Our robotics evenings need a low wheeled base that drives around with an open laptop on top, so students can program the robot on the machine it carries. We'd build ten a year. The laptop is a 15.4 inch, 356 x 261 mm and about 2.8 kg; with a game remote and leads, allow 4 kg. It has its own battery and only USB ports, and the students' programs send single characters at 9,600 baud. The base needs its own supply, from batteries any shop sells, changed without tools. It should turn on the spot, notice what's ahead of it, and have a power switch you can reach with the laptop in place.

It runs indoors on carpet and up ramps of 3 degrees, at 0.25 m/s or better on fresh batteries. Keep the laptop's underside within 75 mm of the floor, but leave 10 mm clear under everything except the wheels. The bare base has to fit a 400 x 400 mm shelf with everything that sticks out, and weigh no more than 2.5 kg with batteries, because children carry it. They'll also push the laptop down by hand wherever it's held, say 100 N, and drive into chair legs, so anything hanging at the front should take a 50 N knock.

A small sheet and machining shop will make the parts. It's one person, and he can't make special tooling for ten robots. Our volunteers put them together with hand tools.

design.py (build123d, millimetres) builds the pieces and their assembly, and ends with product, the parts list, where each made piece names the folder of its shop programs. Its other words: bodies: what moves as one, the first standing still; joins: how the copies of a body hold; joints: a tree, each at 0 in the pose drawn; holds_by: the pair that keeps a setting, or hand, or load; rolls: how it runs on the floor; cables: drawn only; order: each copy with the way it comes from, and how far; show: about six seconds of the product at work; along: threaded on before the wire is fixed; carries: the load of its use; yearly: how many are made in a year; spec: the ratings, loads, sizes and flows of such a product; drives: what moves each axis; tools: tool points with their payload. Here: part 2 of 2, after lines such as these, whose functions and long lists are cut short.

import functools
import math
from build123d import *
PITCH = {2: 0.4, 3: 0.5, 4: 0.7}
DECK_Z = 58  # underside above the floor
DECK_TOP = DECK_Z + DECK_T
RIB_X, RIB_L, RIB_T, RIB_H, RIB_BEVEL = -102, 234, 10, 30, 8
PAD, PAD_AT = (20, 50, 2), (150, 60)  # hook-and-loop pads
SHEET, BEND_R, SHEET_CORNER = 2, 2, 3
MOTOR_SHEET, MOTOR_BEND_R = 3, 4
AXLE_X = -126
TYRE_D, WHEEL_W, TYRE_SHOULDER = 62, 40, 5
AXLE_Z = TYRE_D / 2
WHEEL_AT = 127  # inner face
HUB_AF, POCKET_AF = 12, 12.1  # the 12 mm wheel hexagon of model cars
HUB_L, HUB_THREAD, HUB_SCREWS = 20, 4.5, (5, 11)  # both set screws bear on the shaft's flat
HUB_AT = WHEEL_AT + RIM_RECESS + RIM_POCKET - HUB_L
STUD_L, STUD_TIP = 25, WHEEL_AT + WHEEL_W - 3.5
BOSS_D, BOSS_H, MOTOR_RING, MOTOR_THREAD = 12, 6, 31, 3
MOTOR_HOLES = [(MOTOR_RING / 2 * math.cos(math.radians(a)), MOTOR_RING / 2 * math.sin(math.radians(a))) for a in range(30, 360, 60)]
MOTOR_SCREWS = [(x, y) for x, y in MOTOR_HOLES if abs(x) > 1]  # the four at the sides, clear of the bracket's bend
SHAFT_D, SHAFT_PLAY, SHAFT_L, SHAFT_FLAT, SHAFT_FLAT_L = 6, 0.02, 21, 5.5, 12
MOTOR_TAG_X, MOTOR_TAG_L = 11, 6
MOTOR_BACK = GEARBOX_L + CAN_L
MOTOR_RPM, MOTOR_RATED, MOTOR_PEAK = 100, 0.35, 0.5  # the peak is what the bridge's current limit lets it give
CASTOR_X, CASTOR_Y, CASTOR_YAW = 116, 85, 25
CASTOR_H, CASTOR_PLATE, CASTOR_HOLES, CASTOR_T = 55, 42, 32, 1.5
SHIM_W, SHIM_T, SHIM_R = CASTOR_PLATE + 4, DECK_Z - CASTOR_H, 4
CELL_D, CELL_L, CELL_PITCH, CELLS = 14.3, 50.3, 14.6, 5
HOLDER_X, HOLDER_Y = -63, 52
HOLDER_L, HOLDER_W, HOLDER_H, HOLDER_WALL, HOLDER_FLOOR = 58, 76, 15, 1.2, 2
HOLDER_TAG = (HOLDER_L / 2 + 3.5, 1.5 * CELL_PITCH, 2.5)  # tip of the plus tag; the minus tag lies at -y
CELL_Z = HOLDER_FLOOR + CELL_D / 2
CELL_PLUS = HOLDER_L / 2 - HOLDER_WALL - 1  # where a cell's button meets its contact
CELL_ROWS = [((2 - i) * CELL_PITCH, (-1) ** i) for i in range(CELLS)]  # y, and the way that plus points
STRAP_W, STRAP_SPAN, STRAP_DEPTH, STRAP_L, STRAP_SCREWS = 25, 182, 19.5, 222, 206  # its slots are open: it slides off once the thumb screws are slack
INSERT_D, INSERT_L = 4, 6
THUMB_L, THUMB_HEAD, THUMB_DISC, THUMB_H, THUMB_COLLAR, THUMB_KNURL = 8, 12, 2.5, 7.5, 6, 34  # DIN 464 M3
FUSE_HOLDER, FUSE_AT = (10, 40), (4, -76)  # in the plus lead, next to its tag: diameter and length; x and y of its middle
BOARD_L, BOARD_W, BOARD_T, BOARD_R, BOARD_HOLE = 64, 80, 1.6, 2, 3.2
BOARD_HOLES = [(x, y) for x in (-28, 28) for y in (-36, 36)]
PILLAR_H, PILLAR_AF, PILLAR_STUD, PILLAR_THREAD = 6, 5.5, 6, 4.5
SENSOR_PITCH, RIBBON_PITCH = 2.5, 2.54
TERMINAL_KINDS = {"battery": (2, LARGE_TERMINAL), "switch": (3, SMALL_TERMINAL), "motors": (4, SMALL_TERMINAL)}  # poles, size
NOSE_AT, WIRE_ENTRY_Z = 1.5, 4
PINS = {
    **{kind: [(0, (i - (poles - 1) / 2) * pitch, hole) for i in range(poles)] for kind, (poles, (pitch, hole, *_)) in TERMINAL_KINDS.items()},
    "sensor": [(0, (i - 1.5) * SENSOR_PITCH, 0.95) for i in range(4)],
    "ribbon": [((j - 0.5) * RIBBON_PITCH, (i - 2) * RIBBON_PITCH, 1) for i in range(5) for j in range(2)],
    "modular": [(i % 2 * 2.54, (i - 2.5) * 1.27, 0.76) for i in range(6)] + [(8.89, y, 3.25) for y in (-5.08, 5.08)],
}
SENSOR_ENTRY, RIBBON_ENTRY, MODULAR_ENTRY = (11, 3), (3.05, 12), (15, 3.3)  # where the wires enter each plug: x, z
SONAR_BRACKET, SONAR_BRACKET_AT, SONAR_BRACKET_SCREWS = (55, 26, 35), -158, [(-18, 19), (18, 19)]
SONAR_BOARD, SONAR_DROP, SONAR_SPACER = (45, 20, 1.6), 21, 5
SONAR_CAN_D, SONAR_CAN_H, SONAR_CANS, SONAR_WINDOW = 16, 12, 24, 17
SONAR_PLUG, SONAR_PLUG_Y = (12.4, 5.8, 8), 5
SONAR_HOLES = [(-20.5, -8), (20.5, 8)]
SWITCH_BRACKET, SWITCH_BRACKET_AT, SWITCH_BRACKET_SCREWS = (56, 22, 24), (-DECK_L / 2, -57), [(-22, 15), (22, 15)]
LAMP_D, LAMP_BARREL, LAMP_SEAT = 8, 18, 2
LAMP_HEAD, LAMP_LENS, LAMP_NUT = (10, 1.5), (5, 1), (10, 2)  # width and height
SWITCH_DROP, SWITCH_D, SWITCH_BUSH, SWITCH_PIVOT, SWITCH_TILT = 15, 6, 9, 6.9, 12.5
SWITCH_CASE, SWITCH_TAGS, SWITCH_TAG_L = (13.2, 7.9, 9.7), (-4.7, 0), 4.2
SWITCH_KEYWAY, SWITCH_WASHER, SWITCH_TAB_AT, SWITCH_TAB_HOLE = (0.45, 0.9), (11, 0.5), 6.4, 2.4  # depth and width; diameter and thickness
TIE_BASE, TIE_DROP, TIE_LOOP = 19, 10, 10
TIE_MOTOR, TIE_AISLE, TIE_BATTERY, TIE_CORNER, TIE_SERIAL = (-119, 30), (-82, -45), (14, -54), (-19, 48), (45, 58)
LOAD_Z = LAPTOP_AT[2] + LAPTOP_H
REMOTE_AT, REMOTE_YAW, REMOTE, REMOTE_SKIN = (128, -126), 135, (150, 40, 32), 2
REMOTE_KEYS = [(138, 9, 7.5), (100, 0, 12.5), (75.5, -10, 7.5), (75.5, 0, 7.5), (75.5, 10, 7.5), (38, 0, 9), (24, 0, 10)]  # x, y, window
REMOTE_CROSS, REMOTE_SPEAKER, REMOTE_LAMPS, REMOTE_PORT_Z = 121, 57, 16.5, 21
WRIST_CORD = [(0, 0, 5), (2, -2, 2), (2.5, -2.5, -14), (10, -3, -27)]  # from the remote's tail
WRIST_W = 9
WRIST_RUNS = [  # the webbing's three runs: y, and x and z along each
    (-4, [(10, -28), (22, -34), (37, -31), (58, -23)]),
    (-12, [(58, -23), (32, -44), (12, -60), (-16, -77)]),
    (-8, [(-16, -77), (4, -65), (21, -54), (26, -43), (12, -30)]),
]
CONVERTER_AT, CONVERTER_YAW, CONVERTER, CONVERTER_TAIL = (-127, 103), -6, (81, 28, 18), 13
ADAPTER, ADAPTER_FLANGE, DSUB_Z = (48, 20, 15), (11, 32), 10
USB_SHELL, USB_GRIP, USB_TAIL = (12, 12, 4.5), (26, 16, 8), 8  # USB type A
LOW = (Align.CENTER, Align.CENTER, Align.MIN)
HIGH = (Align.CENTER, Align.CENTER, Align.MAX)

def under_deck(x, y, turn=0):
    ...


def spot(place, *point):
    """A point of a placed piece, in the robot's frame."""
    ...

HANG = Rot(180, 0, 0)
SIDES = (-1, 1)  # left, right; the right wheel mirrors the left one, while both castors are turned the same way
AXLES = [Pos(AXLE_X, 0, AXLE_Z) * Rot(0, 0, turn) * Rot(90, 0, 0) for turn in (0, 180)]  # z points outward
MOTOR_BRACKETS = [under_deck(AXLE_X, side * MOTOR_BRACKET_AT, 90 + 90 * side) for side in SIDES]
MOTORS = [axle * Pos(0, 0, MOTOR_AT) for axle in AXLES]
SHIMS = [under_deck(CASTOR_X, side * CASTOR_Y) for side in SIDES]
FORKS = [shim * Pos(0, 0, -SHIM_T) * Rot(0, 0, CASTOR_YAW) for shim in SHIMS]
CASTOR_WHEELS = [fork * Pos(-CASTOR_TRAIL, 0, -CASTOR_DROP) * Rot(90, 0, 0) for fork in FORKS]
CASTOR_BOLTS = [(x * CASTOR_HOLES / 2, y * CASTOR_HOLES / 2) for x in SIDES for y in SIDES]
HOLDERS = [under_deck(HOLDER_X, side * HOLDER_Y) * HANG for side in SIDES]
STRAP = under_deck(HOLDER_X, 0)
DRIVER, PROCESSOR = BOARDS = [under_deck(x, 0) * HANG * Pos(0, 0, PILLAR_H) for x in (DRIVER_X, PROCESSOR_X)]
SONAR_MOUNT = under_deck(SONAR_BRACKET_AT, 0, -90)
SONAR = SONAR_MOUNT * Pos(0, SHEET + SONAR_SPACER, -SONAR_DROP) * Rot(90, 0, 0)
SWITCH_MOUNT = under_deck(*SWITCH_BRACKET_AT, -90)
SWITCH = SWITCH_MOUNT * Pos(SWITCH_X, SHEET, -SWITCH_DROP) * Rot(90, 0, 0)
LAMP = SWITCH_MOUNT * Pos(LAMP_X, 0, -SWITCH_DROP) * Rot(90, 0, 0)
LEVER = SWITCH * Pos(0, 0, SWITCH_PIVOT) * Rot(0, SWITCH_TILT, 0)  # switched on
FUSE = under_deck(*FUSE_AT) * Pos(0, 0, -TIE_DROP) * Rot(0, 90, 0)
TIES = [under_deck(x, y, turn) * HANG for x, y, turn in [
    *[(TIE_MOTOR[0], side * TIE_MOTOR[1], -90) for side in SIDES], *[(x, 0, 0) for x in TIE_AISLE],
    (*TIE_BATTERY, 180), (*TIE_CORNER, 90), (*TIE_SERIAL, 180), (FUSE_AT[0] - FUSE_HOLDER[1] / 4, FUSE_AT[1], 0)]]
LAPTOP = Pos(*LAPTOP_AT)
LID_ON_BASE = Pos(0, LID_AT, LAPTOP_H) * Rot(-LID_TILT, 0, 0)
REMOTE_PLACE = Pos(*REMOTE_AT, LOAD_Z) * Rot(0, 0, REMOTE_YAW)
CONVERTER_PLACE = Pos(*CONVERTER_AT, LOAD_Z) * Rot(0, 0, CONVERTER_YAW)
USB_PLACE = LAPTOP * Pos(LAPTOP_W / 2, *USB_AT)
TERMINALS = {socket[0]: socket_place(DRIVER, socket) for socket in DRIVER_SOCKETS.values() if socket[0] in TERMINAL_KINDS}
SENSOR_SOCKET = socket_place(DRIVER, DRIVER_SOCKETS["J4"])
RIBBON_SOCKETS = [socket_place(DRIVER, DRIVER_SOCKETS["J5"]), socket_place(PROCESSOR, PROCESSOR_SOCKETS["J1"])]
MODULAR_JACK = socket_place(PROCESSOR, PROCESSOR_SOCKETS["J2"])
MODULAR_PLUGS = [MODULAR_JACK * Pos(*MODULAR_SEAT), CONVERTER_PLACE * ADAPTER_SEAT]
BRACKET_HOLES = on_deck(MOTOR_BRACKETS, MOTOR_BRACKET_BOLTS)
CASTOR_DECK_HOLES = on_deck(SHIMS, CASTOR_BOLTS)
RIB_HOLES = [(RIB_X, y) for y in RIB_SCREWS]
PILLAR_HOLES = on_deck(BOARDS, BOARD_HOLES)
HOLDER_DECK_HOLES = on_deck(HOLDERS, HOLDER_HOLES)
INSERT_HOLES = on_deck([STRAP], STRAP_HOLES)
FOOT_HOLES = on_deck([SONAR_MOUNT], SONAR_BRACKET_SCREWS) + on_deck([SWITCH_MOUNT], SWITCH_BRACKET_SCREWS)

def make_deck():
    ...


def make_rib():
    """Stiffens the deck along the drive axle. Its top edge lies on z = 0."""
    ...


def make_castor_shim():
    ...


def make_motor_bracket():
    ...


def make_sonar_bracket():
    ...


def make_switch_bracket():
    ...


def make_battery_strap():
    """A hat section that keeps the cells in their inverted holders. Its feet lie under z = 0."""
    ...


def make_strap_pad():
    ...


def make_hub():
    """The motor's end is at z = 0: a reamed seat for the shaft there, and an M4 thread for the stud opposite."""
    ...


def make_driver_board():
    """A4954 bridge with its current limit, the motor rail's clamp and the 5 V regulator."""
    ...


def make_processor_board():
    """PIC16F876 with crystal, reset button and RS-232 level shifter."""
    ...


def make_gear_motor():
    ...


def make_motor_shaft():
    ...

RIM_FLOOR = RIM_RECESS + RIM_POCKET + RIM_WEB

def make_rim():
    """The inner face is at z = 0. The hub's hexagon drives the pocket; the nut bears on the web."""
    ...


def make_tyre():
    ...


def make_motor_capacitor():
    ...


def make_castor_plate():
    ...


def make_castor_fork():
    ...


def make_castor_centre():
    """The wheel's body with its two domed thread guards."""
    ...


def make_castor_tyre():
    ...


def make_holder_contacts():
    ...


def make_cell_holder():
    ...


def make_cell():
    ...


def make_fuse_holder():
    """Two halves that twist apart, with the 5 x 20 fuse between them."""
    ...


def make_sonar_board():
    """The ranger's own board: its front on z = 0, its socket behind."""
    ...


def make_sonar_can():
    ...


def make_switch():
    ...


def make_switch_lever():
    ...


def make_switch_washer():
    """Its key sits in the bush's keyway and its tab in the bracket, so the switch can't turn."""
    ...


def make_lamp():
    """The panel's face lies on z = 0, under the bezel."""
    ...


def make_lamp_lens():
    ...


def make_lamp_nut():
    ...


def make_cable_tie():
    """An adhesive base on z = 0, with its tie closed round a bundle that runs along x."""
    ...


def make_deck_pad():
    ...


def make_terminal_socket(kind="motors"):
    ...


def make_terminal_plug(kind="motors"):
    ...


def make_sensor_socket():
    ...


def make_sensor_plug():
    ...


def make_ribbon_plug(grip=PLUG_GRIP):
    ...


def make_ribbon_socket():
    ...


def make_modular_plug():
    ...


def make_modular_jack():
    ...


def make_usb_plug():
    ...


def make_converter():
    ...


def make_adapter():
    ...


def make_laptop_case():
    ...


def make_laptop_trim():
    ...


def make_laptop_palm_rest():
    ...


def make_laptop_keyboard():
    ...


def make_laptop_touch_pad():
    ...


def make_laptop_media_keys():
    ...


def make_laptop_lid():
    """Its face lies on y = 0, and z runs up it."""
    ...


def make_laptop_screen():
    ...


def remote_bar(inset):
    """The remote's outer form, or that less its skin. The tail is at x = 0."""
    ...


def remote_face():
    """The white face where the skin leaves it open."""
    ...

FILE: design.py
def make_remote():
    with BuildPart() as remote:
        add(remote_bar(REMOTE_SKIN))
        add(remote_face())
        with Locations((0, 0, REMOTE[2])):
            for x, y, d in REMOTE_KEYS:
                with Locations((x, y)):
                    Cylinder(d / 2 - 1, 1.2, align=LOW)
            with Locations((REMOTE_CROSS, 0)):
                Box(18, 6, 1.5, align=LOW)
                Box(6, 18, 1.5, align=LOW)
            with Locations((REMOTE_SPEAKER, 0)), GridLocations(2.4, 2.4, 6, 3):  # the speaker's holes
                Cylinder(0.5, 1, align=HIGH, mode=Mode.SUBTRACT)
            with Locations((REMOTE_LAMPS - 1, 0)), GridLocations(0, 6.5, 1, 4):  # four lamps
                Box(2, 2, 0.5, align=HIGH, mode=Mode.SUBTRACT)
        with Locations((0, 0, REMOTE_PORT_Z)):  # extension port, between its two latch holes
            Box(12, 14, 7, mode=Mode.SUBTRACT)
            with GridLocations(0, 24, 1, 2):
                Box(6, 1.5, 3, mode=Mode.SUBTRACT)
    return remote.part


def make_remote_skin():
    with BuildPart() as skin:
        add(remote_bar(0))
        add(remote_bar(REMOTE_SKIN), mode=Mode.SUBTRACT)
        add(remote_face(), mode=Mode.SUBTRACT)
    return skin.part


def make_wrist_strap():
    """The remote's cord, slider and webbing loop, as they hang from its tail."""
    with BuildPart() as strap:
        for y, points in WRIST_RUNS:
            with BuildSketch(Plane.XZ.offset(-y)):
                for (x0, z0), (x1, z1) in zip(points, points[1:]):
                    with Locations(((x0 + x1) / 2, (z0 + z1) / 2)):
                        SlotCenterToCenter(math.hypot(x1 - x0, z1 - z0), WRIST_W, rotation=math.degrees(math.atan2(z1 - z0, x1 - x0)))
            extrude(amount=0.5, both=True)
        for (y0, points), (y1, _), side in zip(WRIST_RUNS, WRIST_RUNS[1:], (1, -1)):  # the folds between the runs
            with Locations((points[-1][0] + 3.5 * side, (y0 + y1) / 2, points[-1][1])):
                Box(2.5, abs(y1 - y0) + 1.4, WRIST_W + 0.4)
        with BuildLine() as cord:
            Spline(*WRIST_CORD, tangents=((1, -1, 0), (0.6, 0, -1)))
        with BuildSketch(Plane(cord.line @ 0, z_dir=cord.line % 0)):
            Circle(0.7)
        sweep()
        with Locations(Vector(WRIST_CORD[-1]) + Vector(0, -2.5, -2)):  # slider
            Box(7, 8, 12)
    return strap.part


# ================================================================ standard parts
def hexagon_socket(flats, depth, top=0):
    with BuildPart() as socket:
        with BuildSketch(Plane.XY.offset(top)):
            RegularPolygon(flats / 2, 6, major_radius=False)
        extrude(amount=-depth)
    return socket.part


def make_threaded_rod(d, length):
    with BuildPart() as rod:
        Cylinder(d / 2, length, align=HIGH)
        chamfer(rod.edges().group_by(Axis.Z)[0], 0.1 * d)
    return rod.part


def make_countersunk_screw(d, length):
    with BuildPart() as screw:
        add(make_threaded_rod(d, length))
        Cone(d / 2, 1.12 * d, 0.62 * d, align=HIGH)
        add(hexagon_socket(0.5 * d + 0.5, 0.45 * d), mode=Mode.SUBTRACT)
    return screw.part


def make_pan_screw(d, length, head, height):
    with BuildPart() as screw:
        Cylinder(head / 2, height, align=LOW)
        fillet(screw.edges().group_by(Axis.Z)[-1], 0.5 * height)
        add(make_threaded_rod(d, length))
        with Locations((0, 0, height)), PolarLocations(0, 2, angular_range=180):
            Box(0.9 * d, 0.22 * d, 0.55 * height, align=HIGH, mode=Mode.SUBTRACT)
    return screw.part


def make_button_screw(d, length, head, height):
    with BuildPart() as screw:
        Cylinder(head / 2, height, align=LOW)
        fillet(screw.edges().group_by(Axis.Z)[-1], 0.85 * height)
        add(make_threaded_rod(d, length))
        add(hexagon_socket(2, 1.1, height), mode=Mode.SUBTRACT)
    return screw.part


def make_set_screw(d, length):
    with BuildPart() as screw:
        add(make_threaded_rod(d, length))
        add(hexagon_socket(d / 2, d / 2), mode=Mode.SUBTRACT)
    return screw.part


def make_thumb_screw():
    with BuildPart() as screw:
        with Locations((0, 0, THUMB_H)):
            Cylinder(THUMB_HEAD / 2, THUMB_DISC, align=HIGH)
        chamfer(screw.edges().filter_by(GeomType.CIRCLE), 0.3)
        with Locations((0, 0, THUMB_H)), PolarLocations(THUMB_HEAD / 2, THUMB_KNURL):
            Box(0.6, 0.6, THUMB_DISC, rotation=(0, 0, 45), align=HIGH, mode=Mode.SUBTRACT)
        Cylinder(THUMB_COLLAR / 2, THUMB_H - THUMB_DISC, align=LOW)
        add(make_threaded_rod(3, THUMB_L))
    return screw.part


def make_insert():
    with BuildPart() as insert:
        Cylinder(INSERT_D / 2, INSERT_L, align=HIGH)
        Hole(3 / 2)
    return insert.part


def make_nut(d, flats, height, collar=0, flange=0):
    """A hexagon nut on z = 0, with the collar of a nylon insert on top and a flange below if it has them."""
    with BuildPart() as nut:
        with BuildSketch():
            RegularPolygon(flats / 2, 6, major_radius=False)
        extrude(amount=height)
        if collar:
            Cylinder(0.47 * flats, height + collar, align=LOW)
            fillet(nut.edges().group_by(Axis.Z)[-1], 0.3 * collar)
        if flange:
            Cylinder(flange / 2, 0.8, align=LOW)
        Hole(d / 2)
    return nut.part


def make_pillar():
    with BuildPart() as pillar:
        Cylinder(0.59 * PILLAR_AF, PILLAR_H, align=LOW)
        chamfer(pillar.edges().filter_by(GeomType.CIRCLE), 0.08 * PILLAR_AF)  # turned ends, which cut the hexagon's corners
        with BuildSketch():
            RegularPolygon(PILLAR_AF / 2, 6, major_radius=False, rotation=30)
        extrude(amount=PILLAR_H, mode=Mode.INTERSECT)
        with Locations((0, 0, PILLAR_H)):
            Cylinder(3 / 2, PILLAR_THREAD, align=HIGH, mode=Mode.SUBTRACT)
        Cylinder(3 / 2 - 0.65 * PITCH[3], 1.5 * PITCH[3], align=HIGH)  # undercut
        with Locations((0, 0, -1.5 * PITCH[3])):
            Cylinder(3 / 2, PILLAR_STUD - 1.5 * PITCH[3], align=HIGH)
        chamfer(pillar.edges().group_by(Axis.Z)[0], 0.6 * PITCH[3])
    return pillar.part


def make_spacer():
    with BuildPart() as spacer:
        Cylinder(4 / 2, SONAR_SPACER, align=LOW)
        Hole(2.2 / 2)
    return spacer.part


# ================================================================ assembly
if __name__ == "__main__":
    motor_bracket, motor, shaft, capacitor = make_motor_bracket(), make_gear_motor(), make_motor_shaft(), make_motor_capacitor()
    hub, rim, tyre, stud, set_screw = make_hub(), make_rim(), make_tyre(), make_threaded_rod(4, STUD_L), make_set_screw(3, 4)
    shim, plate, fork, centre, castor_tyre = make_castor_shim(), make_castor_plate(), make_castor_fork(), make_castor_centre(), make_castor_tyre()
    holder, contacts, cell, strap_pad = make_cell_holder(), make_holder_contacts(), make_cell(), make_strap_pad()
    insert, thumb_screw, ribbon_socket = make_insert(), make_thumb_screw(), make_ribbon_socket()
    pillar, spacer, can, tie, pad = make_pillar(), make_spacer(), make_sonar_can(), make_cable_tie(), make_deck_pad()
    m4x20, m3x16, m3x8 = make_countersunk_screw(4, 20), make_countersunk_screw(3, 16), make_countersunk_screw(3, 8)
    motor_screw, board_screw = make_button_screw(3, 6, 5.7, 1.65), make_pan_screw(3, 5, 5.6, 2.4)
    foot_screw, sonar_screw = make_pan_screw(3, 8, 5.6, 2.4), make_pan_screw(2, 12, 4, 1.6)
    m3_nut, m4_nut, wheel_nut, m2_nut = make_nut(3, 5.5, 2.4, collar=1.6), make_nut(4, 7, 3.2, collar=1.8), make_nut(4, 7, 4, collar=1.6, flange=10), make_nut(2, 4, 1.6, collar=0.6)

    assembly = Compound(children=[
        Pos(0, 0, DECK_Z) * make_deck(),  # Deck-1
        under_deck(RIB_X, 0) * make_rib(),  # Rib-1
        *[Pos(x, y, DECK_TOP) * m4x20 for x, y in RIB_HOLES],  # Rib screw
        *[place * motor_bracket for place in MOTOR_BRACKETS],  # Motor bracket
        *[Pos(x, y, DECK_TOP) * m3x16 for x, y in BRACKET_HOLES],  # Bracket bolt
        *[Pos(x, y, DECK_Z - MOTOR_SHEET) * HANG * m3_nut for x, y in BRACKET_HOLES],  # Bracket nut
        *[place * motor for place in MOTORS],  # Gear motor
        *[place * shaft for place in MOTORS],  # Motor shaft
        *[place * Pos(0, 0, -MOTOR_BACK - MOTOR_TAG_L + 1) * capacitor for place in MOTORS],  # Motor capacitor
        *[place * Pos(x, y, MOTOR_SHEET) * motor_screw for place in MOTORS for x, y in MOTOR_SCREWS],  # Motor screw
        *[axle * Pos(0, 0, HUB_AT) * hub for axle in AXLES],  # Hub
        *[axle * Pos(0, SHAFT_D / 2 - SHAFT_FLAT - 4, HUB_AT + z) * Rot(90, 0, 0) * set_screw for axle in AXLES for z in HUB_SCREWS],  # Set screw
        *[axle * Pos(0, 0, STUD_TIP) * stud for axle in AXLES],  # Stud
        *[axle * Pos(0, 0, WHEEL_AT) * rim for axle in AXLES],  # Rim
        *[axle * Pos(0, 0, WHEEL_AT) * tyre for axle in AXLES],  # Tyre
        *[axle * Pos(0, 0, WHEEL_AT + RIM_FLOOR) * wheel_nut for axle in AXLES],  # Wheel nut
        *[place * shim for place in SHIMS],  # Castor shim
        *[place * Pos(0, 0, -SHIM_T) * plate for place in SHIMS],  # Castor plate
        *[place * fork for place in FORKS],  # Castor fork
        *[place * centre for place in CASTOR_WHEELS],  # Castor centre
        *[place * castor_tyre for place in CASTOR_WHEELS],  # Castor tyre
        *[Pos(x, y, DECK_TOP) * m4x20 for x, y in CASTOR_DECK_HOLES],  # Castor bolt
        *[Pos(x, y, CASTOR_H - CASTOR_T) * HANG * m4_nut for x, y in CASTOR_DECK_HOLES],  # Castor nut
        *[place * holder for place in HOLDERS],  # Cell holder
        *[place * contacts for place in HOLDERS],  # Holder contacts
        *[Pos(x, y, DECK_Z - HOLDER_FLOOR) * HANG * m3x8 for x, y in HOLDER_DECK_HOLES],  # Holder screw
        *[place * Pos(way * (CELL_PLUS - CELL_L), y, CELL_Z) * Rot(0, 90 * way, 0) * cell for place in HOLDERS for y, way in CELL_ROWS],  # Cell
        STRAP * make_battery_strap(),  # Battery strap-1
        *[STRAP * Pos(0, side * HOLDER_Y, -STRAP_DEPTH) * strap_pad for side in SIDES],  # Strap pad
        *[under_deck(x, y) * HANG * insert for x, y in INSERT_HOLES],  # Strap insert
        *[Pos(x, y, DECK_Z - SHEET) * HANG * thumb_screw for x, y in INSERT_HOLES],  # Thumb screw
        FUSE * make_fuse_holder(),  # Fuse holder-1
        *[Pos(x, y, DECK_Z - SHEET) * HANG * foot_screw for x, y in FOOT_HOLES],  # Foot screw
        *[under_deck(x, y) * HANG * pillar for x, y in PILLAR_HOLES],  # Pillar
        DRIVER * make_driver_board(),  # Driver board-1
        PROCESSOR * make_processor_board(),  # Processor board-1
        *[board * Pos(x, y, BOARD_T) * board_screw for board in BOARDS for x, y in BOARD_HOLES],  # Board screw
        TERMINALS["motors"] * make_terminal_socket(),  # Terminal socket-1
        TERMINALS["motors"] * make_terminal_plug(),  # Terminal plug-1
        TERMINALS["battery"] * make_terminal_socket("battery"),  # Battery socket-1
        TERMINALS["battery"] * make_terminal_plug("battery"),  # Battery plug-1
        TERMINALS["switch"] * make_terminal_socket("switch"),  # Switch socket-1
        TERMINALS["switch"] * make_terminal_plug("switch"),  # Switch plug-1
        SENSOR_SOCKET * make_sensor_socket(),  # Sensor socket-1
        SENSOR_SOCKET * make_sensor_plug(),  # Sensor plug-1
        *[place * ribbon_socket for place in RIBBON_SOCKETS],  # Ribbon socket
        *[place * make_ribbon_plug() for place in RIBBON_SOCKETS],  # Ribbon plug
        MODULAR_JACK * make_modular_jack(),  # Serial jack-1
        *[place * make_modular_plug() for place in MODULAR_PLUGS],  # Serial plug
        SONAR_MOUNT * make_sonar_bracket(),  # Sonar bracket-1
        SONAR * make_sonar_board(),  # Sonar module-1
        *[SONAR * Pos(side * SONAR_CANS / 2, 0) * can for side in SIDES],  # Sonar transducer
        *[SONAR * Pos(x, y) * spacer for x, y in SONAR_HOLES],  # Sonar spacer
        *[SONAR * Pos(x, y, SONAR_SPACER + SHEET) * sonar_screw for x, y in SONAR_HOLES],  # Sonar screw
        *[SONAR * Pos(x, y, -SONAR_BOARD[2]) * HANG * m2_nut for x, y in SONAR_HOLES],  # Sonar nut
        SWITCH_MOUNT * make_switch_bracket(),  # Switch bracket-1
        SWITCH * make_switch(),  # Power switch-1
        LEVER * make_switch_lever(),  # Switch lever-1
        SWITCH * Pos(0, 0, SHEET) * make_switch_washer(),  # Switch washer-1
        SWITCH * Pos(0, 0, SHEET + SWITCH_WASHER[1]) * make_nut(SWITCH_D, 10, 3),  # Switch nut-1
        LAMP * make_lamp(),  # Power lamp-1
        LAMP * make_lamp_lens(),  # Lamp lens-1
        LAMP * make_lamp_nut(),  # Lamp nut-1
        *[place * tie for place in TIES],  # Cable tie
        *[Pos(x * PAD_AT[0], y * PAD_AT[1], DECK_TOP) * pad for x in SIDES for y in SIDES],  # Deck pad
        LAPTOP * make_laptop_case(),  # Laptop case-1
        LAPTOP * make_laptop_trim(),  # Laptop trim-1
        LAPTOP * make_laptop_palm_rest(),  # Laptop palm rest-1
        LAPTOP * make_laptop_keyboard(),  # Laptop keyboard-1
        LAPTOP * make_laptop_touch_pad(),  # Laptop touch pad-1
        LAPTOP * make_laptop_media_keys(),  # Laptop media keys-1
        LAPTOP * LID_ON_BASE * make_laptop_lid(),  # Laptop lid-1
        LAPTOP * LID_ON_BASE * make_laptop_screen(),  # Laptop screen-1
        CONVERTER_PLACE * make_converter(),  # Serial converter-1
        CONVERTER_PLACE * make_adapter(),  # Serial adapter-1
        USB_PLACE * make_usb_plug(),  # USB plug-1
        REMOTE_PLACE * make_remote(),  # Remote-1
        REMOTE_PLACE * make_remote_skin(),  # Remote skin-1
        Pos(*REMOTE_AT, LOAD_Z) * make_wrist_strap(),  # Wrist strap-1
    ])


# ================================================================ product
def copies(name, *numbers):
    return [f"{name}-{n}" for n in numbers]


def every(name, count):
    return copies(name, *range(1, count + 1))


def thread(d, start, end, male=False, pitch=None):
    return {"male": male, "d": d, "pitch": pitch or PITCH[d], "from": start, "to": end}


def unit(name, material, finish, grams, **more):
    return {"bought": name, "material": material, "finish": finish, "grams": grams, **more}


def put(names, way=(0, 0, -1), travel=60):
    return {"put": names, "from": way, "travel": travel}


def heading(place, *way):
    return spot(place, *way) - place.position


def end(place, point, way):
    """A cable's point and direction, given in a placed piece."""
    return spot(place, *point), heading(place, *way)


def cable(d, finish, *points):
    return {"d": d, "finish": finish, "through": [["chassis", tuple(point), tuple(way)] for point, way in points]}


AFT, AHEAD_WAY, UP, DOWN, RIGHT, LEFT = (1, 0, 0), (-1, 0, 0), (0, 0, 1), (0, 0, -1), (0, 1, 0), (0, -1, 0)
WIRE, TIE_Z = 1.5, DECK_Z - TIE_DROP  # 0.35 mm2 wire, good for 3 A
RED, BLACK = "red pvc", "black pvc"


def into_terminal(kind, pole):
    _, (_, _, _, ahead, _, _, length, _) = TERMINAL_KINDS[kind]
    return end(TERMINALS[kind], (ahead + length - 1.5, PINS[kind][pole][1], WIRE_ENTRY_Z), (-1, 0, 0))


def down_the_aisle(y, z):
    return [((x, y, z), AFT) for x in (RIB_X - RIB_T / 2, *TIE_AISLE)]


def round_to_the_rib(y, z):
    """Through the tie behind a motor, round to the rib's slot and down the aisle, at y in the bundle."""
    side, x = math.copysign(1, y), TIE_MOTOR[0] + 2 * abs(y) - 4.5
    return [((x, side * TIE_MOTOR[1], z), (0, -side, 0)), ((x, y + side * (RIB_X - RIB_T / 2 - x), z), (0, -side, 0)), *down_the_aisle(y, z)]


def motor_lead(k, pole):
    side, across = SIDES[k], 2 * pole - 1
    return cable(WIRE, (RED, BLACK)[pole], end(MOTORS[k], (-across * MOTOR_TAG_X, 0, -MOTOR_BACK - MOTOR_TAG_L), (0, 0, -1)),
                 *round_to_the_rib(side * 1.2, TIE_Z - 0.8 * across * side), into_terminal("motors", 2 * k + pole))


def holder_tag(k, sign, way=1):
    return end(HOLDERS[k], (HOLDER_TAG[0], sign * HOLDER_TAG[1], HOLDER_TAG[2]), (way, 0, 0))


def fuse_end(side):
    return end(FUSE, (0, 0, side * FUSE_HOLDER[1] / 2), (0, 0, 1))


def switch_tag(pole):
    return end(SWITCH, (SWITCH_TAGS[pole], 0, -SWITCH_CASE[2] - SWITCH_TAG_L), (0, 0, -1))


def lamp_lead(side, way=-1):
    return end(LAMP, (side * LAMP_D / 5, 0, -LAMP_BARREL), (0, 0, way))


def switch_lead(pole):
    """Battery plus out to the switch, the switched rail back, and the lamp's return."""
    start, z = (switch_tag(1), switch_tag(0), lamp_lead(-1))[pole], TIE_Z + 1.6 * (1 - pole)
    return cable(WIRE, (RED, "orange pvc", BLACK)[pole], start, ((-132, start[0].Y + 5, z + 1), (1, 0.7, 0.1)), *round_to_the_rib(-3.2, z), into_terminal("switch", pole))


def sonar_core(k):
    across = PINS["sensor"][k][1]
    return cable(1, (RED, "yellow pvc", "green pvc", BLACK)[k], end(SONAR, (-across, SONAR_PLUG_Y, -SONAR_BOARD[2] - SONAR_PLUG[2]), (0, 0, -1)),
                 *down_the_aisle(0.42 * across, TIE_Z - 3.2), ((-24, 9 + 0.6 * across, TIE_Z - 3.6), (1, 0.9, 0)), end(SENSOR_SOCKET, (SENSOR_ENTRY[0], across, SENSOR_ENTRY[1]), (-1, 0, 0)))


def ribbon_core(k):
    y = (k - 4.5) * RIBBON_PITCH / 2
    start, stop = (end(place, (way * RIBBON_ENTRY[0], y, RIBBON_ENTRY[1]), AFT) for place, way in zip(RIBBON_SOCKETS, (1, -1)))
    return cable(1.2, RED if k == 9 else "grey pvc", start, ((start[0] + stop[0]) / 2 + Vector(0, 0, -4), AFT), stop)


GEAR_MOTOR = "spur gear motor 37 mm, centred 6 mm shaft, 12 V, 100 rpm, 0.35 N m rated, 2 A stall, 50 N side load at 10 mm"
WHEEL = "model-car wheel 62 x 40, foam tyre glued and trued on its rim, 12 mm hexagon, in matched pairs"
PILOT_LAMP = "panel indicator lamp 8 mm, LED, 12 V DC, red"
CASTOR = "swivel castor, top plate 42 x 42, 40 x 16 grey rubber, 55 high, 20 kg"
HOLDER = "battery holder 5 x AA, 58 x 76 x 15, solder tags, 7.5 V"
RANGER = "ultrasonic range sensor module, 40 kHz, 5 V 30 mA"
TOGGLE = "miniature SPST power switch with bat lever and 6 mm bush, 3 A"
COMPUTER = "laptop, 15.4 inch, with its own battery"
GAME_REMOTE = "wireless game remote with silicone skin and wrist strap"
LAPTOP_PARTS = [f"Laptop {part}-1" for part in ("case", "trim", "palm rest", "keyboard", "touch pad", "media keys", "lid", "screen")]
DRIVER_PARTS = [f"{name} socket-1" for name in ("Battery", "Switch", "Terminal", "Sensor", "Ribbon")]
PVC_GREY, SILVER = "#4f5b5e plastic", "#a9b0b3 plastic"
NAMES = ("left", "right")

product = {
    "name": "Laptop-carrying robot base",
    "yearly": 10,
    "pieces": {
        "Deck": {"folder": "deck", "material": "PVC", "finish": PVC_GREY},
        "Rib": {"folder": "rib", "material": "PVC", "finish": PVC_GREY},
        "Castor shim": {"folder": "castor_shim", "material": "PVC", "finish": PVC_GREY},
        "Motor bracket": {"folder": "motor_bracket", "material": "aluminium 5052-H32", "finish": "black paint"},
        "Sonar bracket": {"folder": "sonar_bracket", "material": "aluminium 5052-H32", "finish": "black paint"},
        "Switch bracket": {"folder": "switch_bracket", "material": "aluminium 5052-H32", "finish": "black paint"},
        "Battery strap": {"folder": "battery_strap", "material": "aluminium 5052-H32", "finish": "black paint"},
        "Strap pad": {"folder": "strap_pad", "material": "foam", "finish": "black foam"},
        "Hub": {"folder": "hub", "material": "free-cutting steel 11SMnPb30", "finish": "blackened steel",
                "threads": [thread(4, (0, 0, HUB_L), (0, 0, HUB_L - HUB_THREAD)), *[thread(3, (0, -HUB_AF / 2, z), (0, -SHAFT_D / 2, z)) for z in HUB_SCREWS]]},
        "Driver board": {"folder": "driver_board", "material": "FR4", "finish": "green"},
        "Processor board": {"folder": "processor_board", "material": "FR4", "finish": "green"},
        "Gear motor": unit(GEAR_MOTOR, "steel", "zinc steel", 158, threads=[thread(3, (x, y, 0), (x, y, -MOTOR_THREAD)) for x, y in MOTOR_HOLES]),
        "Motor shaft": unit(GEAR_MOTOR, "steel", "steel", 7),
        "Rim": unit(WHEEL, "ABS", "black plastic", 11),
        "Tyre": unit(WHEEL, "foam", "#2f3332 rubber", 16),
        "Motor capacitor": unit("ceramic capacitor 100 nF 50 V", "ceramic", "#c9822b plastic", 0.2),
        "Castor plate": unit(CASTOR, "steel", "zinc steel", 22),
        "Castor fork": unit(CASTOR, "steel", "zinc steel", 20),
        "Castor centre": unit(CASTOR, "PP, with steel thread guards", "blackened steel", 7),
        "Castor tyre": unit(CASTOR, "rubber", "#9ea6a8 rubber", 11),
        "Cell holder": unit(HOLDER, "PP", "black plastic", 12),
        "Holder contacts": unit(HOLDER, "spring steel, nickel plated", "nickel", 3, flexible=True),
        "Cell": {"bought": "CELL AA", "grams": 23},
        "Sonar module": unit(RANGER, "FR4", "#1f6b3a plastic", 5),
        "Sonar transducer": unit(RANGER, "aluminium", "aluminium", 2),
        "Power switch": unit(TOGGLE, "brass", "nickel", 3.4, threads=[thread(SWITCH_D, (0, 0, 0.5), (0, 0, SWITCH_BUSH), True, 0.75)]),
        "Switch lever": unit(TOGGLE, "brass", "chrome", 0.9),
        "Switch washer": unit("locating washer with key and tab, for a 6 mm bush", "steel", "zinc steel", 0.3),
        "Power lamp": unit(PILOT_LAMP, "brass", "nickel", 4.1, threads=[thread(LAMP_D, (0, 0, 0), (0, 0, 2 - LAMP_BARREL), True, 0.75)]),
        "Lamp lens": unit(PILOT_LAMP, "PC", "red plastic", 0.06),
        "Lamp nut": unit(PILOT_LAMP, "brass", "nickel", 0.6, threads=[thread(LAMP_D, (0, 0, -SHEET), (0, 0, -SHEET - LAMP_NUT[1]), pitch=0.75)]),
        "Fuse holder": unit("in-line fuse holder, twist lock, with a 5 x 20 fuse T 2 A", "PA6", "black plastic", 4),
        "Terminal socket": unit("terminal block socket, 4-way, 3.81 mm, right angle, 8 A", "PA6", "#3f9b58 plastic", 1.2),
        "Terminal plug": unit("screw terminal plug, 4-way, 3.81 mm, keyed, 8 A", "PA6", "#3f9b58 plastic", 2.9),
        "Switch socket": unit("terminal block socket, 3-way, 3.81 mm, right angle, 8 A", "PA6", "#3f9b58 plastic", 0.9),
        "Switch plug": unit("screw terminal plug, 3-way, 3.81 mm, keyed, 8 A", "PA6", "#3f9b58 plastic", 2.2),
        "Battery socket": unit("terminal block socket, 2-way, 5.08 mm, right angle, 12 A", "PA6", "#3f9b58 plastic", 1),
        "Battery plug": unit("screw terminal plug, 2-way, 5.08 mm, keyed, 12 A", "PA6", "#3f9b58 plastic", 3.4),
        "Sensor socket": unit("XH socket, 4-way, 2.5 mm, right angle, 3 A", "PA6", "white plastic", 0.5),
        "Sensor plug": unit("XH plug, 4-way, 2.5 mm, keyed, 3 A", "PA6", "white plastic", 0.3),
        "Ribbon socket": unit("box header socket, 2 x 5, 2.54 mm, 1 A", "PBT", "black plastic", 1.2),
        "Ribbon plug": unit("IDC plug, 2 x 5, 2.54 mm, keyed, 1 A", "PBT", "grey plastic", 1.3),
        "Serial jack": unit("modular socket RJ12, 6P6C, right angle", "PBT", "black plastic", 2.5),
        "Serial plug": unit("modular plug RJ11, 6P4C", "PC", "#d5d6cc plastic", 0.8),
        "Serial converter": unit("USB to RS-232 serial converter, 5 V 30 mA", "ABS", "#1d1d17 plastic", 32),
        "Serial adapter": unit("adapter plug, D-sub 9 to modular socket", "ABS", "#c9c8ac plastic", 16),
        "USB plug": unit("USB plug, USB-A, moulded on a 3.5 mm cable, 2 A", "PVC", "#77736f plastic", 6),
        "Cable tie": unit("cable tie 2.5 x 100 on a self-adhesive base 19 x 19", "PA6", "white plastic", 0.9),
        "Deck pad": unit("hook-and-loop pad pair 20 x 50, self-adhesive", "fabric", "black fabric", 0.8),
        "Pillar": unit("male-female hexagon standoff M3 x 6 + 6, 5.5 across flats, brass", "brass", "brass", 1.41,
                       threads=[thread(3, (0, 0, -0.75), (0, 0, -PILLAR_STUD), True), thread(3, (0, 0, PILLAR_H), (0, 0, PILLAR_H - PILLAR_THREAD))]),
        "Sonar spacer": unit("round spacer M2 x 5, bore 2.2, outside 4, nylon", "PA6", "white plastic", 0.05),
        "Wheel nut": unit("flange nut M4 with nylon insert, plain flange 10, zinc plated", "steel", "zinc steel", 1.4, threads=[thread(4, (0, 0, 0), (0, 0, 4))]),
        "Thumb screw": unit("knurled thumb screw M3 x 8, with collar, head 12 x 7.5", "stainless steel 303", "stainless steel", 3.6, threads=[thread(3, (0, 0, 0), (0, 0, -THUMB_L), True)]),
        "Strap insert": {"bought": f"INSERT M3x{INSERT_L}"},
        "Stud": {"bought": f"ROD M4x{STUD_L}"},
        "Set screw": {"bought": "ISO4026 M3x4"},
        "Rib screw": {"bought": "ISO10642 M4x20"},
        "Castor bolt": {"bought": "ISO10642 M4x20"},
        "Castor nut": {"bought": "ISO10511 M4"},
        "Bracket bolt": {"bought": "ISO10642 M3x16"},
        "Bracket nut": {"bought": "ISO10511 M3"},
        "Motor screw": {"bought": "ISO7380 M3x6"},
        "Holder screw": {"bought": "ISO10642 M3x8"},
        "Foot screw": {"bought": "ISO7045 M3x8"},
        "Board screw": {"bought": "ISO7045 M3x5"},
        "Sonar screw": {"bought": "ISO7045 M2x12"},
        "Sonar nut": {"bought": "ISO10511 M2"},
        "Switch nut": {"bought": "ISO4035 M6x0.75"},
        "Laptop case": unit(COMPUTER, "ABS", "#14171c plastic", 1750, prop=True),
        "Laptop trim": unit(COMPUTER, "ABS", "#e9edec plastic", 50, prop=True),
        "Laptop palm rest": unit(COMPUTER, "ABS", "#a6a699 plastic", 150, prop=True),
        "Laptop keyboard": unit(COMPUTER, "ABS", "#1a1b1a plastic", 130, prop=True),
        "Laptop touch pad": unit(COMPUTER, "ABS", "#a3a3a0 plastic", 10, prop=True),
        "Laptop media keys": unit(COMPUTER, "ABS", "chrome", 10, prop=True),
        "Laptop lid": unit(COMPUTER, "ABS", SILVER, 250, prop=True),
        "Laptop screen": unit(COMPUTER, "glass", "#737b7c plastic", 450, prop=True),
        "Remote": unit(GAME_REMOTE, "ABS", "white plastic", 130, prop=True),
        "Remote skin": unit(GAME_REMOTE, "silicone", "#232322 rubber", 18, prop=True),
        "Wrist strap": unit(GAME_REMOTE, "fabric", "#2b2d2b fabric", 4, prop=True),
    },
    "bodies": {
        "chassis": ["Deck-1"],
        **{f"{name} wheel": [f"{piece}-{k}" for piece in ("Motor shaft", "Hub", "Stud", "Rim", "Tyre", "Wheel nut")] + copies("Set screw", 2 * k - 1, 2 * k) for k, name in enumerate(NAMES, 1)},
        **{f"{name} fork": [f"Castor fork-{k}"] for k, name in enumerate(NAMES, 1)},
        **{f"{name} castor wheel": [f"Castor centre-{k}", f"Castor tyre-{k}"] for k, name in enumerate(NAMES, 1)},
        "switch lever": ["Switch lever-1"],
    },
    "joins": [
        *[[f"Stud-{k}", f"Hub-{k}", "glue"] for k in (1, 2)],  # strong threadlocker
        *[[name, f"Hub-{k // 2 + 1}", "glue"] for k, name in enumerate(every("Set screw", 4))],  # medium threadlocker
        *[[name, f"Gear motor-{k // 4 + 1}", "glue"] for k, name in enumerate(every("Motor screw", 8))],  # medium threadlocker
        *[[name, "Deck-1", "press"] for name in every("Strap insert", 2)],  # knurled, pressed in warm
        ["Fuse holder-1", f"Cable tie-{len(TIES)}", "tie"],
        ["Lamp lens-1", "Power lamp-1", "glue"],  # sealed in by the lamp's maker
        *[[f"Motor capacitor-{k}", f"Gear motor-{k}", "solder"] for k in (1, 2)],
        *[[name, "Battery strap-1", "glue"] for name in every("Strap pad", 2)],
        *[[name, "Deck-1", "glue"] for name in every("Cable tie", len(TIES)) + every("Deck pad", 4)],
        *[[name, "Driver board-1", "solder"] for name in DRIVER_PARTS],
        *[[name, "Processor board-1", "solder"] for name in ("Ribbon socket-2", "Serial jack-1")],
        # these plugs are held by their sprung contacts and come out by hand
        *[[f"{name} plug-1", f"{name} socket-1", "press"] for name in ("Battery", "Switch", "Terminal", "Sensor")],
        *[[f"Ribbon plug-{k}", f"Ribbon socket-{k}", "press"] for k in (1, 2)],
        ["Serial plug-1", "Serial jack-1", "snap"],
        ["Serial plug-2", "Serial adapter-1", "snap"],
        ["Serial adapter-1", "Serial converter-1", "press"],
        *[["Laptop case-1", name, "rests"] for name in every("Deck pad", 4)],  # the pads' loop halves are stuck to the laptop, so it is held sideways too
        ["Serial converter-1", "Laptop palm rest-1", "rests"],
        ["Remote skin-1", "Laptop palm rest-1", "rests"],
    ],
    "joints": [
        *[{"name": f"{name} drive", "type": "hinge", "on": "chassis", "moves": f"{name} wheel", "at": place.position, "axis": RIGHT} for name, place in zip(NAMES, MOTORS)],
        *[{"name": f"{name} swivel", "type": "hinge", "on": "chassis", "moves": f"{name} fork", "at": place.position, "axis": UP} for name, place in zip(NAMES, FORKS)],
        *[{"name": f"{name} castor", "type": "hinge", "on": f"{name} fork", "moves": f"{name} castor wheel", "at": place.position, "axis": heading(place, 0, 0, -1)} for name, place in zip(NAMES, CASTOR_WHEELS)],
        {"name": "power", "type": "hinge", "on": "chassis", "moves": "switch lever", "at": LEVER.position, "axis": heading(SWITCH, 0, 1, 0),
         "range": [-2 * SWITCH_TILT, 0], "holds_by": ["Switch lever-1", "Power switch-1"]},
    ],
    "drives": [{"joint": f"{name} drive", "by": [f"Gear motor-{k}", f"Motor shaft-{k}"], "rated": MOTOR_RATED, "peak": MOTOR_PEAK, "speed": MOTOR_RPM * 6, "brake": False} for k, name in enumerate(NAMES, 1)],
    "tools": [{"on": "Deck-1", "at": [0, 0, DECK_TOP], "payload_kg": 4}],
    "carries": [{"on": ["Deck-1"], "newtons": 43}],
    "rolls": {"along": [1, 0, 0], "wheels": [[f"{name} {joint}", f"{piece}-{k}"] for joint, piece in (("drive", "Tyre"), ("castor", "Castor tyre")) for k, name in enumerate(NAMES, 1)]},

    # Rails:   15 V, 1.9 A peak: ten AA cells in series, through the 2 A fuse at their plus tag to J1 of the driver board, the power switch on J2 and the polarity diode.
    #          A suppressor diode holds the rail near 20 V when the robot is pushed and its motors generate.
    #          5 V, 65 mA: the 7805 on the driver board, to the bridge's gates and reference, the ranger, and by the ribbon to the processor board.
    #          USB 5 V, 30 mA: the laptop, to the serial converter.
    # Motors:  left, 12 V, 6 ohm: one half of the A4954 bridge, J3 poles 1 and 2, a red and a black wire. Right: the other half, poles 3 and 4. No brake and no encoder.
    # Sensor:  the ranger's 5 V, trigger, echo and ground: four wires to J4, and on by the ribbon to RB0 and RB5.
    # Lamp:    15 mA from the switch's tag, back by the third wire to J2 and its resistor.
    # Link:    laptop, USB lead, converter, adapter, four-core serial lead, J2 of the processor board, MAX232; 9,600 baud.
    # Stop:    the power switch cuts both drives; pull-downs hold the bridge off while the processor is in reset.
    # Duty:    6 kg on carpet, up 3 degrees at 0.3 m/s2, asks 0.12 N m and about 0.3 A of each motor, at 0.29 m/s.
    "cables": [
        *[motor_lead(k, pole) for k in (0, 1) for pole in (0, 1)],
        cable(WIRE, RED, holder_tag(0, 1), fuse_end(-1)),
        cable(WIRE, RED, fuse_end(1), ((44, -62, TIE_Z - 1), (0.1, 1, 0)), into_terminal("battery", 0)),
        cable(WIRE, BLACK, holder_tag(1, -1), ((TIE_CORNER[0] - 2, 62, TIE_Z + 4), (0, -1, -0.2)), ((TIE_CORNER[0] - 2, TIE_CORNER[1], TIE_Z + 2), LEFT), ((-25, 24, 56.5), LEFT), ((-25, -30, 56.5), LEFT),
              ((*TIE_BATTERY, TIE_Z), (1, -0.2, 0)), ((33, -58, TIE_Z - 1), AFT), into_terminal("battery", 1)),
        cable(WIRE, "blue pvc", holder_tag(0, -1), ((-23, -22, 54), RIGHT), ((-23, 22, 54), RIGHT), holder_tag(1, 1, -1)),
        *[switch_lead(pole) for pole in (0, 1, 2)],
        cable(1.3, RED, switch_tag(0), ((-140, -54, 41), RIGHT), lamp_lead(1, 1)),
        *[ribbon_core(k) for k in range(10)],
        *[sonar_core(k) for k in range(4)],
        cable(2.6, "#8d8d86 pvc", end(MODULAR_PLUGS[1], (MODULAR_ENTRY[0], 0, MODULAR_ENTRY[1]), AFT), ((-190, 118, 93), (-0.2, 0.7, -0.7)), ((-191, 122, 74), (0.1, -0.4, -1)),
              ((-180, 105, 58), (0.5, -1, -0.3)), ((-152, 70, 53), (1, -0.8, 0)), ((-122, 45, 52), (0.6, -1, -0.15)), *round_to_the_rib(3.3, TIE_Z + 0.5),
              # it goes round the driver board, through two ties, and can be changed with the boards in place
              ((-26, 14, TIE_Z + 2.5), (0.5, 1, 0.05)), ((TIE_CORNER[0] + 1.5, TIE_CORNER[1], TIE_Z), RIGHT), ((-2, 64, TIE_Z), AFT), ((*TIE_SERIAL, TIE_Z), AFT), ((69, 38, TIE_Z - 1), (0.1, -1, 0)),
              end(MODULAR_PLUGS[0], (MODULAR_ENTRY[0], 0, MODULAR_ENTRY[1]), AHEAD_WAY)),
        cable(3.5, "#6d6a64 pvc", end(CONVERTER_PLACE, (CONVERTER[0] + CONVERTER_TAIL, 0, DSUB_Z), AFT), ((10, 103, 100), (1, 0.25, 0)), ((110, 123, 105), (1, 0.05, -0.05)),
              ((168, 125, 99), (1, 0.15, -0.35)), ((200, 130, 85), (1, -0.15, -0.4)), ((216, 114, 79), (-0.05, -1, -0.15)), end(USB_PLACE, (USB_GRIP[0] + USB_TAIL, 0, 0), (-1, -0.2, 0))),
    ],
    "order": [
        {"put": ["Deck-1"]},
        put(every("Strap insert", 2), DOWN, 15),
        put(["Rib-1"]),
        put(every("Rib screw", 4), UP, 25),
        put(every("Motor bracket", 2)),
        put(every("Bracket bolt", 8), UP, 25),
        put(every("Bracket nut", 8)),
        *[step for k, side in enumerate(SIDES, 1) for step in (
            {"group": f"motor {k}", "steps": [{"put": [f"Gear motor-{k}", f"Motor shaft-{k}"]}, put([f"Motor capacitor-{k}"], (0, -side, 0), 10)]},
            {"put": [f"@motor {k}"], "path": [[0, -side * (SHAFT_L + 3), 0], [0, 0, -60]]},
            put(every("Motor screw", 4 * k)[-4:], (0, side, 0), 20),
            put([f"Hub-{k}"], (0, side, 0), 20),
            put(copies("Set screw", 2 * k - 1, 2 * k), DOWN, 20),
            put([f"Stud-{k}"], (0, side, 0), 20),
            put([f"Rim-{k}", f"Tyre-{k}"], (0, side, 0), 45),
            put([f"Wheel nut-{k}"], (0, side, 0), 30),
        )],
        put(every("Castor shim", 2)),
        *[put([f"Castor {part}-{k}" for part in ("plate", "fork", "centre", "tyre")]) for k in (1, 2)],
        put(every("Castor bolt", 8), UP, 25),
        *[{"put": [f"Castor nut-{k}"], "path": [[0, 0, -8], [0, 1.6 * y, 0], [0, 0, -50]]} for k, (_, y) in enumerate(2 * CASTOR_BOLTS, 1)],
        put(every("Cable tie", len(TIES))),  # only the bases: the ties are closed once the leads lie
        put(every("Pillar", 8)),
        {"group": "driver", "steps": [{"put": ["Driver board-1"]}, put(DRIVER_PARTS, DOWN, 15)]},
        {"group": "processor", "steps": [{"put": ["Processor board-1"]}, put(["Ribbon socket-2", "Serial jack-1"], DOWN, 15)]},
        put(["@driver"]),
        put(["@processor"]),
        put(every("Board screw", 8)),
        *[put([f"Cell holder-{k}", f"Holder contacts-{k}"]) for k in (1, 2)],
        put(every("Holder screw", 4)),
        {"group": "sonar", "steps": [
            {"put": ["Sonar bracket-1"]},
            put(every("Sonar screw", 2), AHEAD_WAY, 15),
            put(every("Sonar spacer", 2), AFT, 30),
            put(["Sonar module-1", *every("Sonar transducer", 2)], AFT, 35),
            put(every("Sonar nut", 2), AFT, 30),
        ]},
        put(["@sonar"]),
        put(copies("Foot screw", 1, 2)),
        {"group": "switch", "steps": [
            {"put": ["Switch bracket-1"]},
            {"put": ["Power switch-1", "Switch lever-1"], "path": [[9.2, 0, 0], heading(LEVER, 0, 0, -35)]},
            *[{"put": [name], "path": [[-7.2, 0, 0], heading(LEVER, 0, 0, 15)]} for name in ("Switch washer-1", "Switch nut-1")],
            put(["Power lamp-1", "Lamp lens-1"], AHEAD_WAY, 25),
            put(["Lamp nut-1"], AFT, 30),
        ]},
        put(["@switch"], AHEAD_WAY, 40),
        put(copies("Foot screw", 3, 4)),
        {"put": ["Fuse holder-1"], "path": [[33, 0, 0], [0, 0, -50]]},
        {"put": ["Battery plug-1"], "path": [[0, -10, 0], [0, 0, -50]]},
        {"put": ["Switch plug-1", "Terminal plug-1", "Sensor plug-1"], "path": [[-8, 0, 0], [0, 0, -50]]},
        put(every("Ribbon plug", 2)),
        {"put": ["Serial plug-1"], "path": [[-13, 0, 0], [0, 0, -50]]},
        *[put(every("Cell", 2 * CELLS)[first::2]) for first in (0, 1)],  # each goes in foot first, against its spring
        {"group": "strap", "steps": [{"put": ["Battery strap-1"]}, put(every("Strap pad", 2), UP, 25)]},
        put(["@strap"]),
        put(every("Thumb screw", 2)),
        put(every("Deck pad", 4), UP, 10),
        put(LAPTOP_PARTS, UP, 40),
        {"group": "link", "steps": [{"put": ["Serial converter-1"]}, put(["Serial adapter-1"], heading(CONVERTER_PLACE, -1, 0, 0), 10), put(["Serial plug-2"], heading(CONVERTER_PLACE, -1, 0, 0), 15)]},
        put(["@link"], UP, 280),
        put(["USB plug-1"], AFT, 20),
        put(["Remote-1", "Remote skin-1", "Wrist strap-1"], UP, 280),
    ],
    "show": [
        {"move": {"left swivel": 180 - CASTOR_YAW, "right swivel": 180 - CASTOR_YAW, "roll": -70}, "seconds": 1},
        {"move": {"roll": -450}, "seconds": 2.2},
        {"move": {"left swivel": -CASTOR_YAW, "right swivel": -CASTOR_YAW, "roll": -380}, "seconds": 1},
        {"move": {"roll": 0}, "seconds": 2.2},
    ],
    # loads: the gearheads' peak torque, a hand that presses the laptop onto its pad, the floor's push on the right wheel then, and knocks on what hangs at the deck's edges
    "spec": {"grams": 1900, "volts": 15, "loads": [
        *[{"joint": f"{name} drive", "newton_metres": MOTOR_PEAK} for name in NAMES],
        {"on": "Deck-1", "newtons": 100, "way": DOWN, "at": (-PAD_AT[0], PAD_AT[1], DECK_TOP)},
        {"on": "Hub-2", "newtons": 91, "way": UP, "at": (AXLE_X, WHEEL_AT + WHEEL_W / 2, AXLE_Z)},
        {"on": "Sonar bracket-1", "newtons": 50, "way": AFT, "at": spot(SONAR_MOUNT, 0, 0, -SONAR_BRACKET[2])},
        {"on": "Switch bracket-1", "newtons": 50, "way": AFT, "at": spot(SWITCH_MOUNT, 0, 0, -SWITCH_BRACKET[2])},
    ]},
}
